Hospital and teaching laboratories buy their slide storage from us by the case.
We want our own rigid, closing box for 25 glass microscope slides, and expect to sell 100,000 a year.

1. It holds 25 slides to ISO 8037-1: 75 to 76.2 mm long, 25 to 26 mm wide and 1 to 1.2 mm thick. No slide touches another, and the box touches no slide's face more than 5 mm in from its ends.
2. With the box open, fingers alone take out any slide. Leave at least 3 mm of glass to hold.
3. Every slide stays in its own place when the shut box is turned over.
4. Shut, it measures at most 155 x 100 x 40 mm. Empty, it weighs at most 120 g.
5. Ten full boxes stack on a shelf. They don't slide off each other when knocked, and none of their weight reaches the glass.
6. A full box stays shut when it is lifted by its top, yet opens with a pull of 15 N or less. It keeps dust out; it need not keep liquid out.
7. A handwritten list of contents, one line a slide, stays with the box when it is turned over. It comes out for writing without tools.
8. The top has a marked place for a 65 x 22 mm name label and a 20 mm square number label, which stacking doesn't rub.
9. It is used indoors at 5 to 40 °C and wiped with mild detergent or, briefly, 70% ethanol.
10. This is everyday ware, so cost matters greatly. The maker is a plastics moulder whose tools have no sideways-moving parts. Boxes are put together by hand, with no waiting for glue.

The designer's answer:

**What 25 pieces of glass ask for**

The largest slide, 76.2 x 26 x 1.2 mm, weighs about 5.9 g at 2.5 g/cm³, so 25 weigh 149 g. With an empty box of 103 g, a full one weighs 2.5 N. In a stack of ten, the lowest lid carries nine boxes, 22 N; I take 23 N. A box lifted by its lid hangs about 2.1 N on the closure.

**Standing the slides on their long edges**

Slides lying flat would fit five or six to a layer in 155 x 100 mm, and the lower layers couldn't be reached. Standing on their short edges they need 76 mm of height, against 40. Two rows end to end need over 152 mm for the glass alone, which leaves under 3 mm of the length for three walls. So one row stands on long edges across the box, each slide with its ends in two facing slots.

The slots are 1.8 mm wide at the foot and 77 mm apart between their bottoms. The longest slide has 0.8 mm of end play. The shortest, pushed to one side, still has 1.5 mm behind the rib at the other end. At 80 mm between bottoms it could slip past that rib. Rib tips 70 mm apart at the floor touch at most 3.5 mm of a slide's face.

A 1 mm slide has about 0.9 mm of play over some 12 mm of slot height, so it can lean about 4.5 degrees. Its top then stands 1.6 mm off centre. Two neighbours leaning together need 2 x 1.6 + 1 = 4.2 mm, so a 4 mm pitch would let them touch. A pitch of 5.25 leaves 1 mm between them and makes the box 141 mm long.

The ribs curve back into the wall under the rim, and their bevels open each slot to 3.6 mm. A slide can come down 1.2 mm off centre and still find its slot.

**A soft floor and glass to hold**

Glass set down on bare plastic meets a hard stop, so a 1 mm cork liner covers the floor. It is 64 mm wide and sits to one side, which leaves a bare strip of 5.4 mm for place numbers. Those are lettering still to be added.

The base ends in a thin lip 23.5 mm above its underside. Slides stand on the cork at 2.8 mm, so 4.3 to 5.3 mm of glass rises above the lip.

**Keeping the lid on without a latch**

A hinged lid needs a pin or a flexing strip, and a latch as well. A lift-off lid needs neither, and can lie beside the base with the list in view. Its skirt passes 7 mm down over the lip and stops on a shoulder, an overlap that also bars dust.

Friction holds it. A tight fit all round would press on the stiff corners, where a small error in size changes the force greatly. So the lip has 0.2 mm of play a side near the corners and 0.3 mm at the ends. It swells to 0.4 mm of overlap only along the middle 30 mm of each long side, where the lid's wall can bow. I estimate 21 N of pressure in all; at a friction of 0.35 that is about 7 N of pull. The overlap across the box is 0.8 mm, so errors of 0.2 mm on each moulding still leave 0.4. At that friction the pull should then lie between about 4 and 11 N. Above about 0.46 the tightest lids would pass 15 N; once their bowed walls had relaxed by some two fifths, the loosest would drop a full box. The lip tapers by 10 degrees toward its top, so the lid drops on about 2.5 mm before it grips.

**Stacking past the glass**

Four L-shaped ridges, 1.5 mm high, stand on the lid's corners. Four feet under the base drop inside them with about 0.3 mm of play a side. The load goes from the feet through the lid's top to its walls and the shoulder. The ridges are as high as the feet and may share it. If they take none, each foot puts 23 / 4 = 5.75 N on the lid's top at 6.4 mm from the wall. On a strip 14.5 mm wide and 2 mm thick that gives 5.75 x 6.4 / (14.5 x 2² / 6) = 3.8 MPa, a small part of what ABS bears.

**A list that snaps in**

A glued list couldn't come out, and deep hooks would lock the lid onto its tool. The 132 x 82 x 0.3 mm card lies between two low rails beside the lid's ceiling, 82.1 mm apart. Three beads on each rail overlap its edge by 0.2 mm. They stand only 0.25 mm proud, with sloping faces, to help them strip off the core. A gap of 2 mm at either end admits a fingernail. In the shut box the card rests on the beads, 0.5 mm above the tallest slide before it sags.

**Two mouldings in ABS**

At 100,000 a year, injection moulding gives the ribs, fits and feet in one shot. ABS shrinks about 0.6%, or 0.5 mm across the 83 mm fit. Polypropylene shrinks more than twice as much, and its scatter would upset the friction. ABS should also stand the wiping, and softens only from about 85 °C.

The base parts at the shoulder and the lid at its rim. Walls are drafted by at least 0.5 degrees, and the tools open straight. The mass limit keeps the panels thin: the lid's top is 2 mm and the floor 1.8. With 3 mm throughout the lid and in the floor, the box would weigh about 130 g.

The base's shoulder carries the lid's rim, so its outside lies flush with the lid. Left solid, its long walls would be over 5 mm thick behind the slots and nearly 9 mm through the ribs, which would cool slowly and sink. So a groove 14 mm deep cores all four walls from below. It leaves an outer skirt of 1.5 to 2 mm, thicker at the corners, and an inner skin of 1.3 to 1.5 mm behind the slots. The end walls lean in by 4 degrees to make room for it. A 1 mm web at the middle of each end ties the skirt to the tray.

The liner and card are flat, so steel-rule dies cut them from sheet, the cork with its adhesive already on. Nothing else is bought in.

**Putting it together**

Trim the gates and let both mouldings cool flat. Peel the liner and press it onto the floor. Snap the card into the upturned lid. Try gauge slides in the end and middle slots, then press the lid on.

**Check against the brief**

1. Slides: 25 places and at most 3.5 mm of face touched, of 5 mm, met. Leaning neighbours stay 1 mm apart, but only about 0.3 mm when the shut box is turned over, which slots 0.1 mm too wide would use up. The slots must be narrowed or the pitch widened.
2. Grip: 4.3 mm of glass on the narrowest slide against 3 mm, met. Taking one slide out of a full row by its ends is to be tested.
3. Turned over: met. A slide can move less than 2 mm before it meets the card, and stays in its slots.
4. Size and mass: met, 141 x 88 x 35 mm over feet and ridges, and 103 g, against 155 x 100 x 40 mm and 120 g.
5. Stack: the weight misses the glass, met: the tallest slide and the card leave 0.9 mm under the ceiling. Holding against a knock is to be tested.
6. Lid: 4 to 11 N when new against a 2.1 N load and a 15 N limit, to be tested over a moulding lot. Friction and relaxation must be measured before the overlap is settled. Dust is to be tested too.
7. List: room for 25 lines of about 5.3 mm, met. Its hold when turned over and its removal are to be tested; I estimate 6 N pulled straight, and much less if the card is bowed first.
8. Labels: met. The frame on the lid has fields of 73 x 26 and 23 x 26 mm, and the box above clears the lid's top by 1.5 mm.
9. Room use and wiping: to be tested. Cork and card must stay dry, and xylene attacks ABS.
10. Making: no curing, met. Straight-pull tools need the card's beads to strip off the core in stiff ABS, which the moulder must confirm, or the beads must change. Cost is not costed, and needs the moulder's price.

Some weak spots stay open. The card must be 0 to 0.2 mm narrower than the rails, so its die is ruled to suit the first lids. Later lids 0.2 mm off, or damp card, would leave that range, so the beads must be redrawn to widen it. The groove underneath takes a swab, not a wipe; the buyer must say if that will do. Where the ribs meet the lip the plastic is about 4 mm thick, which slows cooling; if it sinks, the ribs must be thinned there.

design.py (build123d, millimetres) builds the pieces and their assembly, and ends with product, the parts list, where each made piece names the folder of its shop programs. Its other words: bodies: what moves as one, the first standing still; joins: how the copies of a body hold; joints: a tree, each at 0 in the pose drawn; after: joints that move first; holds_by: the pair that keeps a setting, or hand, or load; loose: taken away before the rest moves; flexible: thin and springy; stops: copies that meet at the end of a range; order: each copy with the way it comes from, and how far; show: about six seconds of the product at work; prop: only held or worked on; bends: pressed aside as the other moves; carries: the load of its use; yearly: how many are made in a year; spec: the ratings, loads, sizes and flows of such a product; turn: leaves its place by turning.

FILE: design.py
from math import radians, tan

from build123d import *


# Both mouldings
LENGTH, WIDTH, CORNER_R, EDGE_R, BLEND_R, ROOT_R = 141, 88, 3, 1, 0.5, 0.3
DRAFT = 1
FINE_DRAFT = 0.5  # inside, and where the lid fits

# Base: z = 0 is its underside
SHOULDER_H, LIP_H, LIP_R = 16.5, 7, 1.2
RIM_H = SHOULDER_H + LIP_H
ROOM_L, ROOM_W, ROOM_R = 133, 80, 0.8
FLOOR, END_DRAFT = 1.8, 4  # the end walls lean in toward the floor, which makes room to core them

# Slide slots, for ISO 8037-1 slides of 75 to 76.2 x 25 to 26 x 1 to 1.2; their bevelled mouths lead a slide in
SLOTS, PITCH, MOUTH_W = 25, 5.25, 3.6
RIB_SPAN, RIB_H, RIB_KNEE = 70, 21.5, 6
SLOT_W, SLOT_SPAN, SILL_KNEE, SILL_SLOPE, SLOT_R = 1.8, 77, 12.5, 15, 0.4  # the slots' feet and bottoms

# A groove cores all four walls from below, between the tray and an outer skirt; a web ties the two at each end
GROOVE_W, GROOVE_H, GROOVE_R, ROOF_R = 2.4, 14, 2.4, 0.5
SKIRT, TRAY_R, TRAY_DRAFT, WEB_T = 1.5, 2, 1.5, 1

# Lid: z = 0 is its rim
LID_H, LID_WALL, LID_ROOM_R, LID_RIM_R = 15.5, 2.3, 0.8, 0.4
LID_TOP = 2
CEILING = LID_H - LID_TOP
LABEL_L, LABEL_W, LABEL_R, LABEL_SPLIT = 101, 29, 8, -25
BEAD_W, BEAD_H, BEAD_DRAFT = 1.2, 0.4, 30

# Friction fit, a side: the lip has play at its ends and stiff corners, and swells by GRIP into the
# lid's springy long walls over the middle GRIP_L
SIDE_PLAY, END_PLAY, GRIP, GRIP_L, SWELL_R = 0.2, 0.3, 0.4, 30, 300
TIP_L, TIP_W, LEAD_IN = 135.4, 82.6, 10  # the lip tapers to its top, so that the lid drops on before it grips

# Stacking ridges on the lid
RIDGE_INSET, RIDGE_W, RIDGE_H, RIDGE_LEG, RIDGE_R, RIDGE_TOP_R, RIDGE_DRAFT = 5.3, 2.2, 1.5, 14.5, 5, 0.8, 5
FOOT_INSET = RIDGE_INSET + RIDGE_W + 0.2  # the feet drop inside the ridges of the box below

# Liner and card; a fingernail lifts the card by the gap at either end
CORK_L, CORK_W, CORK_X = 128.5, 64, 2.4
CARD_L, CARD_W, CUT_R = 132, 82, 0.5
CORK_T, CARD_T = 1, 0.3  # the cork with its adhesive

# The card lies flat and unstrained between two low rails beside the lid's ceiling, behind three beads on each
CARD_PLAY, RAIL_FACE, RAIL_H = 0.05, 1.5, 3.2
CATCHES, CATCH_PITCH, CATCH_L, CATCH = 3, 45, 10, 0.25  # short and low, so that they strip off the core
SEAT_H, CATCH_H = 0.6, 1  # from the ceiling to a bead's foot and crest
CARD_GAP = CATCH - CARD_PLAY  # the card rests on the rails' 45 degree roots, just off the ceiling

# One of the user's slides, ISO 8037-1, in the last slot
SLIDE_L, SLIDE_H, SLIDE_T = 76, 26, 1
SLIDE_Y, SLIDE_Z = -PITCH * (SLOTS - 1) / 2, RIDGE_H + FLOOR + CORK_T

LID_AWAY, LIFT = 100, 30


def lean(height, angle):
    """How far a drafted face moves sideways over its height."""
    return height * tan(radians(angle))


def edges_at(builder, z):
    """The level edges at height z."""
    return builder.edges().filter_by_position(Axis.Z, z - 0.01, z + 0.01).filter_by(Plane.XY)


def inner_edges_at(builder, z):
    """The edges of what stands on, or is sunk into, the level face at height z."""
    face = builder.faces().filter_by(Plane.XY).filter_by_position(Axis.Z, z - 0.01, z + 0.01)[0]
    return face.inner_wires().edges()


def corner_ridges(inset):
    """Four L-shaped ridges on z = 0, set in from the outline of the box."""
    length, width = LENGTH - 2 * inset, WIDTH - 2 * inset
    with BuildPart() as ridges:
        with BuildSketch():
            RectangleRounded(width, length, RIDGE_R + RIDGE_INSET - inset)
            offset(amount=-RIDGE_W, mode=Mode.SUBTRACT)
            Rectangle(width - 2 * RIDGE_LEG, LENGTH, mode=Mode.SUBTRACT)
            Rectangle(WIDTH, length - 2 * RIDGE_LEG, mode=Mode.SUBTRACT)
        extrude(amount=RIDGE_H, taper=RIDGE_DRAFT)
        fillet(edges_at(ridges, RIDGE_H), RIDGE_TOP_R)
    return ridges.part


def tapered_block(width, length, radius, z, height, side_draft):
    """A block of this plan at height z that widens upward, by END_DRAFT at its ends."""
    with BuildPart() as block:
        with BuildSketch(Plane.XY.offset(z)):
            Rectangle(width, length)
        extrude(amount=height)
        draft(block.faces().filter_by(Plane.YZ), Plane.XY.offset(z), -side_draft)
        draft(block.faces().filter_by(Plane.XZ), Plane.XY.offset(z), -END_DRAFT)
        fillet(block.edges().group_by(Axis.Z)[1], radius)
    return block.part


def rib_blank():
    """One pitch of the right-hand rack, on y = 0: widest at the floor, curving into the wall, bevelled toward both slots."""
    back, tip = ROOM_W / 2 + BLEND_R, RIB_SPAN / 2
    knee = (tip + lean(RIB_KNEE - FLOOR, DRAFT), RIB_KNEE)
    with BuildPart() as rib:
        with BuildSketch(Plane.XZ):
            with BuildLine():
                foot = Polyline((back, RIB_H), (back, FLOOR), (tip, FLOOR), knee)
                TangentArc(knee, (back, RIB_H), tangent=foot % 1)
            make_face()
        extrude(amount=PITCH / 2, both=True)
        chamfer(rib.edges().filter_by(GeomType.CIRCLE), MOUTH_W / 2)
    return rib.part


def slide_slot():
    """One slot of the right-hand rack, on y = 0, with round corners; its bottom slopes back into the wall at the top."""
    bottom = SLOT_SPAN / 2
    knee = bottom + lean(SILL_KNEE - FLOOR, FINE_DRAFT)
    with BuildPart() as slot:
        with BuildSketch(Plane.XZ):
            Polygon((0, FLOOR), (bottom, FLOOR), (knee, SILL_KNEE), (knee + lean(RIM_H - SILL_KNEE, SILL_SLOPE), RIM_H),
                    (0, RIM_H), align=None)
        extrude(amount=SLOT_W / 2, both=True)
        draft(slot.faces().filter_by(Plane.XZ), Plane.XY.offset(FLOOR), -FINE_DRAFT)
        fillet([e for e in slot.edges() if e.center().X > 1 and e.center().Z < RIM_H - 1], SLOT_R)
    return slot.part


def slide_room():
    """The room between the two racks; their first and last ribs merge with the end walls."""
    block, blank, slot = tapered_block(ROOM_W, ROOM_L, ROOM_R, RIM_H, FLOOR - RIM_H, FINE_DRAFT), rib_blank(), slide_slot()
    with BuildPart() as rib:
        add(blank)
        with GridLocations(0, PITCH, 1, 2):
            add(slot, mode=Mode.SUBTRACT)
    with BuildPart() as room:
        add(block)
        fillet(edges_at(room, FLOOR), BLEND_R)
        with GridLocations(0, PITCH, 1, SLOTS + 1):
            add([rib.part, rib.part.mirror(Plane.YZ)], mode=Mode.SUBTRACT)
    return room.part


def wall_groove():
    """The groove round the underside, in two halves: drafted on all faces, with a round roof, and leaving the corners stout."""
    width, length = (size - 2 * (lean(SHOULDER_H, DRAFT) + SKIRT) for size in (WIDTH, LENGTH))
    tray = tapered_block(width - 2 * GROOVE_W, length - 2 * GROOVE_W, TRAY_R, 0, GROOVE_H, TRAY_DRAFT)
    with BuildPart() as groove:
        with BuildSketch():
            RectangleRounded(width, length, GROOVE_R)
        extrude(amount=GROOVE_H, taper=DRAFT)
        add(tray, mode=Mode.SUBTRACT)
        with BuildSketch():
            Rectangle(WEB_T, LENGTH)
        extrude(amount=GROOVE_H, taper=-FINE_DRAFT, mode=Mode.SUBTRACT)
        web_corners = groove.edges().filter_by_position(Axis.X, -WEB_T, WEB_T).filter_by_position(Axis.Z, 1, GROOVE_H - 1)
        fillet(edges_at(groove, GROOVE_H) + web_corners, ROOF_R)
    return groove.part


def lid_lip():
    """The lip: inside the lid's skirt at the corners, proud of it along the sides, and tapered at the top."""
    side, end = WIDTH / 2 - LID_WALL, LENGTH / 2 - LID_WALL - END_PLAY
    half = [(side - SIDE_PLAY, -end), (side + GRIP, -GRIP_L / 2), (side + GRIP, GRIP_L / 2), (side - SIDE_PLAY, end)]
    with BuildPart() as lip:
        with BuildSketch(Plane.XY.offset(SHOULDER_H)) as outline:
            Polygon(*half, *[(-x, -y) for x, y in half], align=None)
            fillet([v for v in outline.vertices() if abs(v.Y) > GRIP_L / 2 + 1], LIP_R)
            fillet([v for v in outline.vertices() if abs(v.Y) < GRIP_L / 2 + 1], SWELL_R)
        extrude(amount=LIP_H, taper=FINE_DRAFT)
        with BuildSketch(Plane.XY.offset(RIM_H)):
            RectangleRounded(TIP_W, TIP_L, LIP_R)
        extrude(amount=-LIP_H, taper=-LEAD_IN, mode=Mode.INTERSECT)
    return lip.part


def card_rail():
    """The right-hand rail, under z = 0: ramped to lead the card in, with the beads that its edge snaps behind."""
    seat, wall = CARD_W / 2 + CARD_PLAY, WIDTH / 2 - LID_WALL
    with BuildPart() as bead:
        with BuildSketch(Plane.XZ):
            Polygon((seat, -SEAT_H), (seat - CATCH, -CATCH_H), (seat - CATCH, -RAIL_FACE), (wall, -RAIL_H), align=None)
        extrude(amount=CATCH_L / 2, both=True)
    with BuildPart() as rail:
        with BuildSketch(Plane.XZ):
            Polygon((seat - CATCH, 0), (seat, -CATCH), (seat, -RAIL_FACE), (wall, -RAIL_H), (wall, 0), align=None)
        extrude(amount=LENGTH / 2 - LID_WALL, both=True)
        with GridLocations(0, CATCH_PITCH, 1, CATCHES):
            add(bead.part)
    return rail.part


def make_base():
    lip, room, groove, feet = lid_lip(), slide_room(), wall_groove(), corner_ridges(FOOT_INSET)
    with BuildPart() as base:
        # Body, with the lip that takes the lid
        with BuildSketch(Plane.XY.offset(SHOULDER_H)):
            RectangleRounded(WIDTH, LENGTH, CORNER_R)
        extrude(amount=-SHOULDER_H, taper=DRAFT)
        fillet(edges_at(base, 0), EDGE_R)
        add(lip)
        fillet(inner_edges_at(base, SHOULDER_H), ROOT_R)
        # Feet, groove and room
        add(feet.mirror(Plane.XY))
        add([groove, room], mode=Mode.SUBTRACT)
        fillet(edges_at(base, RIM_H), BLEND_R)
    return base.part


def make_lid():
    ridges, rail = corner_ridges(RIDGE_INSET), card_rail()
    with BuildPart() as lid:
        # Tray
        with BuildSketch():
            RectangleRounded(WIDTH, LENGTH, CORNER_R)
        extrude(amount=LID_H, taper=DRAFT)
        fillet(edges_at(lid, LID_H), EDGE_R)
        with BuildSketch():
            RectangleRounded(WIDTH - 2 * LID_WALL, LENGTH - 2 * LID_WALL, LID_ROOM_R)
        extrude(amount=CEILING, taper=FINE_DRAFT, mode=Mode.SUBTRACT)
        fillet(inner_edges_at(lid, 0), LID_RIM_R)
        fillet(edges_at(lid, CEILING), ROOT_R)
        # Rails that hold the card
        with Locations((0, 0, CEILING)):
            add([rail, rail.mirror(Plane.YZ)])
        # Stacking ridges
        with Locations((0, 0, LID_H)):
            add(ridges)
        # Raised frame of the label panel, with its cross line
        with BuildSketch(Plane.XY.offset(LID_H)):
            RectangleRounded(LABEL_W, LABEL_L, LABEL_R)
            offset(amount=-BEAD_W, mode=Mode.SUBTRACT)
            with Locations((0, LABEL_SPLIT)):
                Rectangle(LABEL_W - BEAD_W, BEAD_W)
        extrude(amount=BEAD_H, taper=BEAD_DRAFT)
    return lid.part


def make_cork_liner():
    with BuildPart() as liner:
        with BuildSketch():
            RectangleRounded(CORK_W, CORK_L, CUT_R)
        extrude(amount=CORK_T)
    return liner.part


def make_index_card():
    with BuildPart() as card:
        with BuildSketch():
            RectangleRounded(CARD_W, CARD_L, CUT_R)
        extrude(amount=CARD_T)
    return card.part


def make_slide():
    with BuildPart() as slide:
        Box(SLIDE_L, SLIDE_T, SLIDE_H, align=(Align.CENTER, Align.CENTER, Align.MIN))
    return slide.part


if __name__ == "__main__":
    on_feet = Location((0, 0, RIDGE_H))
    laid_open = Location((-LID_AWAY, 0, RIDGE_H + LID_H), (0, 180, 0))
    assembly = Compound(children=[
        on_feet * make_base(),  # Base-1
        on_feet * Location((CORK_X, 0, FLOOR)) * make_cork_liner(),  # Cork liner-1
        laid_open * make_lid(),  # Lid-1
        laid_open * Location((0, 0, CEILING - CARD_GAP - CARD_T)) * make_index_card(),  # Index card-1
        Location((0, SLIDE_Y, SLIDE_Z)) * make_slide(),  # Slide-1
    ])

UP = [0, 0, 1]
RED = "#a81e2a plastic"
LID_SIDE = [-LID_AWAY - WIDTH / 2, 0, RIDGE_H + LID_H / 2]
LID_TOP_MIDDLE = [-LID_AWAY, 0, RIDGE_H]
CARD_FOOT = [-LID_AWAY, -CARD_L / 2, RIDGE_H + LID_TOP + CARD_GAP + CARD_T]
BY_CARD = {"joint": "card", "grip": "Index card-1", "hold": "Lid-1", "by": [["Index card-1", "Lid-1"]], "source": "worked"}
BY_LID = {"grip": "Lid-1", "hold": "Base-1", "source": "worked"}
BY_SLIDE = {"joint": "slide", "grip": "Slide-1", "at": [0, SLIDE_Y, SLIDE_Z + SLIDE_H - 2], "hold": "Base-1", "source": "worked"}
product = {
    "name": "Cork-lined 25-place microscope slide box",
    "yearly": 100000,
    "pieces": {
        "Base": {"folder": "base", "material": "ABS", "finish": RED},
        "Lid": {"folder": "lid", "material": "ABS", "finish": RED},
        "Cork liner": {"folder": "cork_liner", "material": "cork", "finish": "#b87c50 cork"},
        "Index card": {"folder": "index_card", "material": "card", "finish": "white card", "flexible": True},
        "Slide": {"bought": "microscope slide 76 x 26 x 1", "material": "glass", "finish": "clear", "grams": 5, "prop": True},
    },
    "bodies": {"base": ["Base-1", "Cork liner-1"], "lid": ["Lid-1"], "card": ["Index card-1"], "slide": ["Slide-1"]},
    "joins": [["Cork liner-1", "Base-1", "glue"]],
    # The card bows only while it passes the beads, which overlap its long edges by CATCH less CARD_PLAY
    "bends": [["Index card-1", "Lid-1"]],
    "joints": [
        {"name": "lid", "type": "turn-slide", "on": "base", "moves": "lid", "axis": UP, "about": [0, 1, 0],
         "at": [-LID_AWAY / 2, 0, RIDGE_H + (SHOULDER_H + LID_H) / 2], "range": {"slide": [0, LIFT], "turn": [0, 180]},
         "after": {"lid.slide": LIFT, "lid.turn": 180}, "loose": True, "holds_by": ["Lid-1", "Base-1"]},
        {"name": "card", "type": "slide", "on": "lid", "moves": "card", "axis": UP, "at": CARD_FOOT,
         "range": [0, LIFT], "loose": True, "holds_by": ["Index card-1", "Lid-1"]},
        {"name": "slide", "type": "slide", "on": "base", "moves": "slide", "axis": UP, "at": [0, SLIDE_Y, SLIDE_Z],
         "range": [0, LIFT], "loose": True},
    ],
    # The lid stops on the shoulder when it is turned over the base, and on the bench when it is not
    "stops": [{"joint": "lid.slide", "at": 0, "between": ["Lid-1", "Base-1"]},
              {"joint": "card", "at": 0, "between": ["Index card-1", "Lid-1"]},
              {"joint": "slide", "at": 0, "between": ["Slide-1", "Cork liner-1"]}],
    "order": [
        {"put": ["Base-1"]},
        {"put": ["Cork liner-1"], "from": UP, "travel": LIFT},
        {"group": "cover", "steps": [{"put": ["Lid-1"]}, {"put": ["Index card-1"], "from": UP, "travel": LIFT}]},
        {"put": ["@cover"], "from": UP, "travel": LIFT},
        {"put": ["Slide-1"], "from": UP, "travel": LIFT},
    ],
    "show": [
        {"move": {"slide": LIFT}, "seconds": 0.7}, {"move": {"slide": 0}, "seconds": 0.7},
        {"move": {"lid.slide": LIFT}, "seconds": 0.4}, {"move": {"lid.turn": 180}, "seconds": 1},
        {"move": {"lid.slide": 0}, "seconds": 0.8}, {"move": {"lid.slide": 0}, "seconds": 0.8},
        {"move": {"lid.slide": LIFT}, "seconds": 0.6}, {"move": {"lid.turn": 0}, "seconds": 1},
        {"move": {"lid.slide": 0}, "seconds": 0.4},
    ],
    # 25 slides; and ten full boxes, which bear on the shoulder through the shut lid
    "carries": [{"on": ["Cork liner-1"], "newtons": 1.3}, {"on": ["Base-1"], "newtons": 23}],
    "spec": {
        "mates": [["Base-1", "slide slot"]],
        "wetted": [], "meets": ["water", "ethanol"],  # the ABS is wiped; cork and card stay dry
        "range_c": [5, 40], "grams": 103,  # room use; the mass is that of the empty box as drawn
        "acts": [
            {"act": "lift", "mate": "bench", "from": 0, "to": LIFT, "grip": "Base-1", "at": [WIDTH / 2, 0, SHOULDER_H / 2],
             "by": ["weight"], "curve": [[0, 1.1], [LIFT, 1.1]], "source": "worked"},
            {"act": "pull lid off", "joint": "lid.slide", "from": 0, "to": LIFT, **BY_LID, "at": LID_SIDE, "by": [["Lid-1", "Base-1"]],
             "curve": [[0, 7.5], [1.5, 6], [3, 2.5], [4.5, 0.4], [LIFT, 0.4]]},
            {"act": "turn lid over", "joint": "lid.turn", "from": 180, "to": 0, **BY_LID, "at": LID_SIDE, "by": ["weight"],
             "curve": [[180, 0.2], [90, 0], [0, -0.2]]},
            # Along its grain the card buckles at 2.2 N, which sets the force on the beads; it is moved straight, not bowed first
            {"act": "take card out", "from": 0, "to": LIFT, **BY_CARD, "at": CARD_FOOT,
             "curve": [[0, 0.02], [0.1, 0.02], [0.2, 6], [0.5, 6], [0.6, 1.8], [1.3, 1.8], [1.4, -0.5], [1.7, 0.02], [LIFT, 0.02]]},
            {"act": "press card in", "from": LIFT, "to": 0, **BY_CARD, "at": [-LID_AWAY, 0, CARD_FOOT[2]],
             "curve": [[LIFT, -0.02], [1.7, -0.02], [1.6, 5], [1.3, 5], [1.2, 1.8], [0.5, 1.8], [0.4, -0.8], [0, -0.02]]},
            {"act": "take slide out", "from": 0, "to": LIFT, **BY_SLIDE, "by": ["weight"],
             "curve": [[0, 0.05], [LIFT, 0.05]]},
            {"act": "put slide in", "from": LIFT, "to": 0, **BY_SLIDE, "by": ["weight", ["Slide-1", "Cork liner-1"]],
             "curve": [[LIFT, -0.05], [0.1, -0.05], [0, 0.1]]},
            {"act": "press lid on", "joint": "lid.slide", "from": LIFT, "to": 0, **BY_LID, "at": LID_TOP_MIDDLE, "by": [["Lid-1", "Base-1"]],
             "curve": [[LIFT, -0.4], [4.5, -0.4], [3.5, 4.5], [2, 9], [1, 6.5], [0, 7]]},
        ],
    },
}
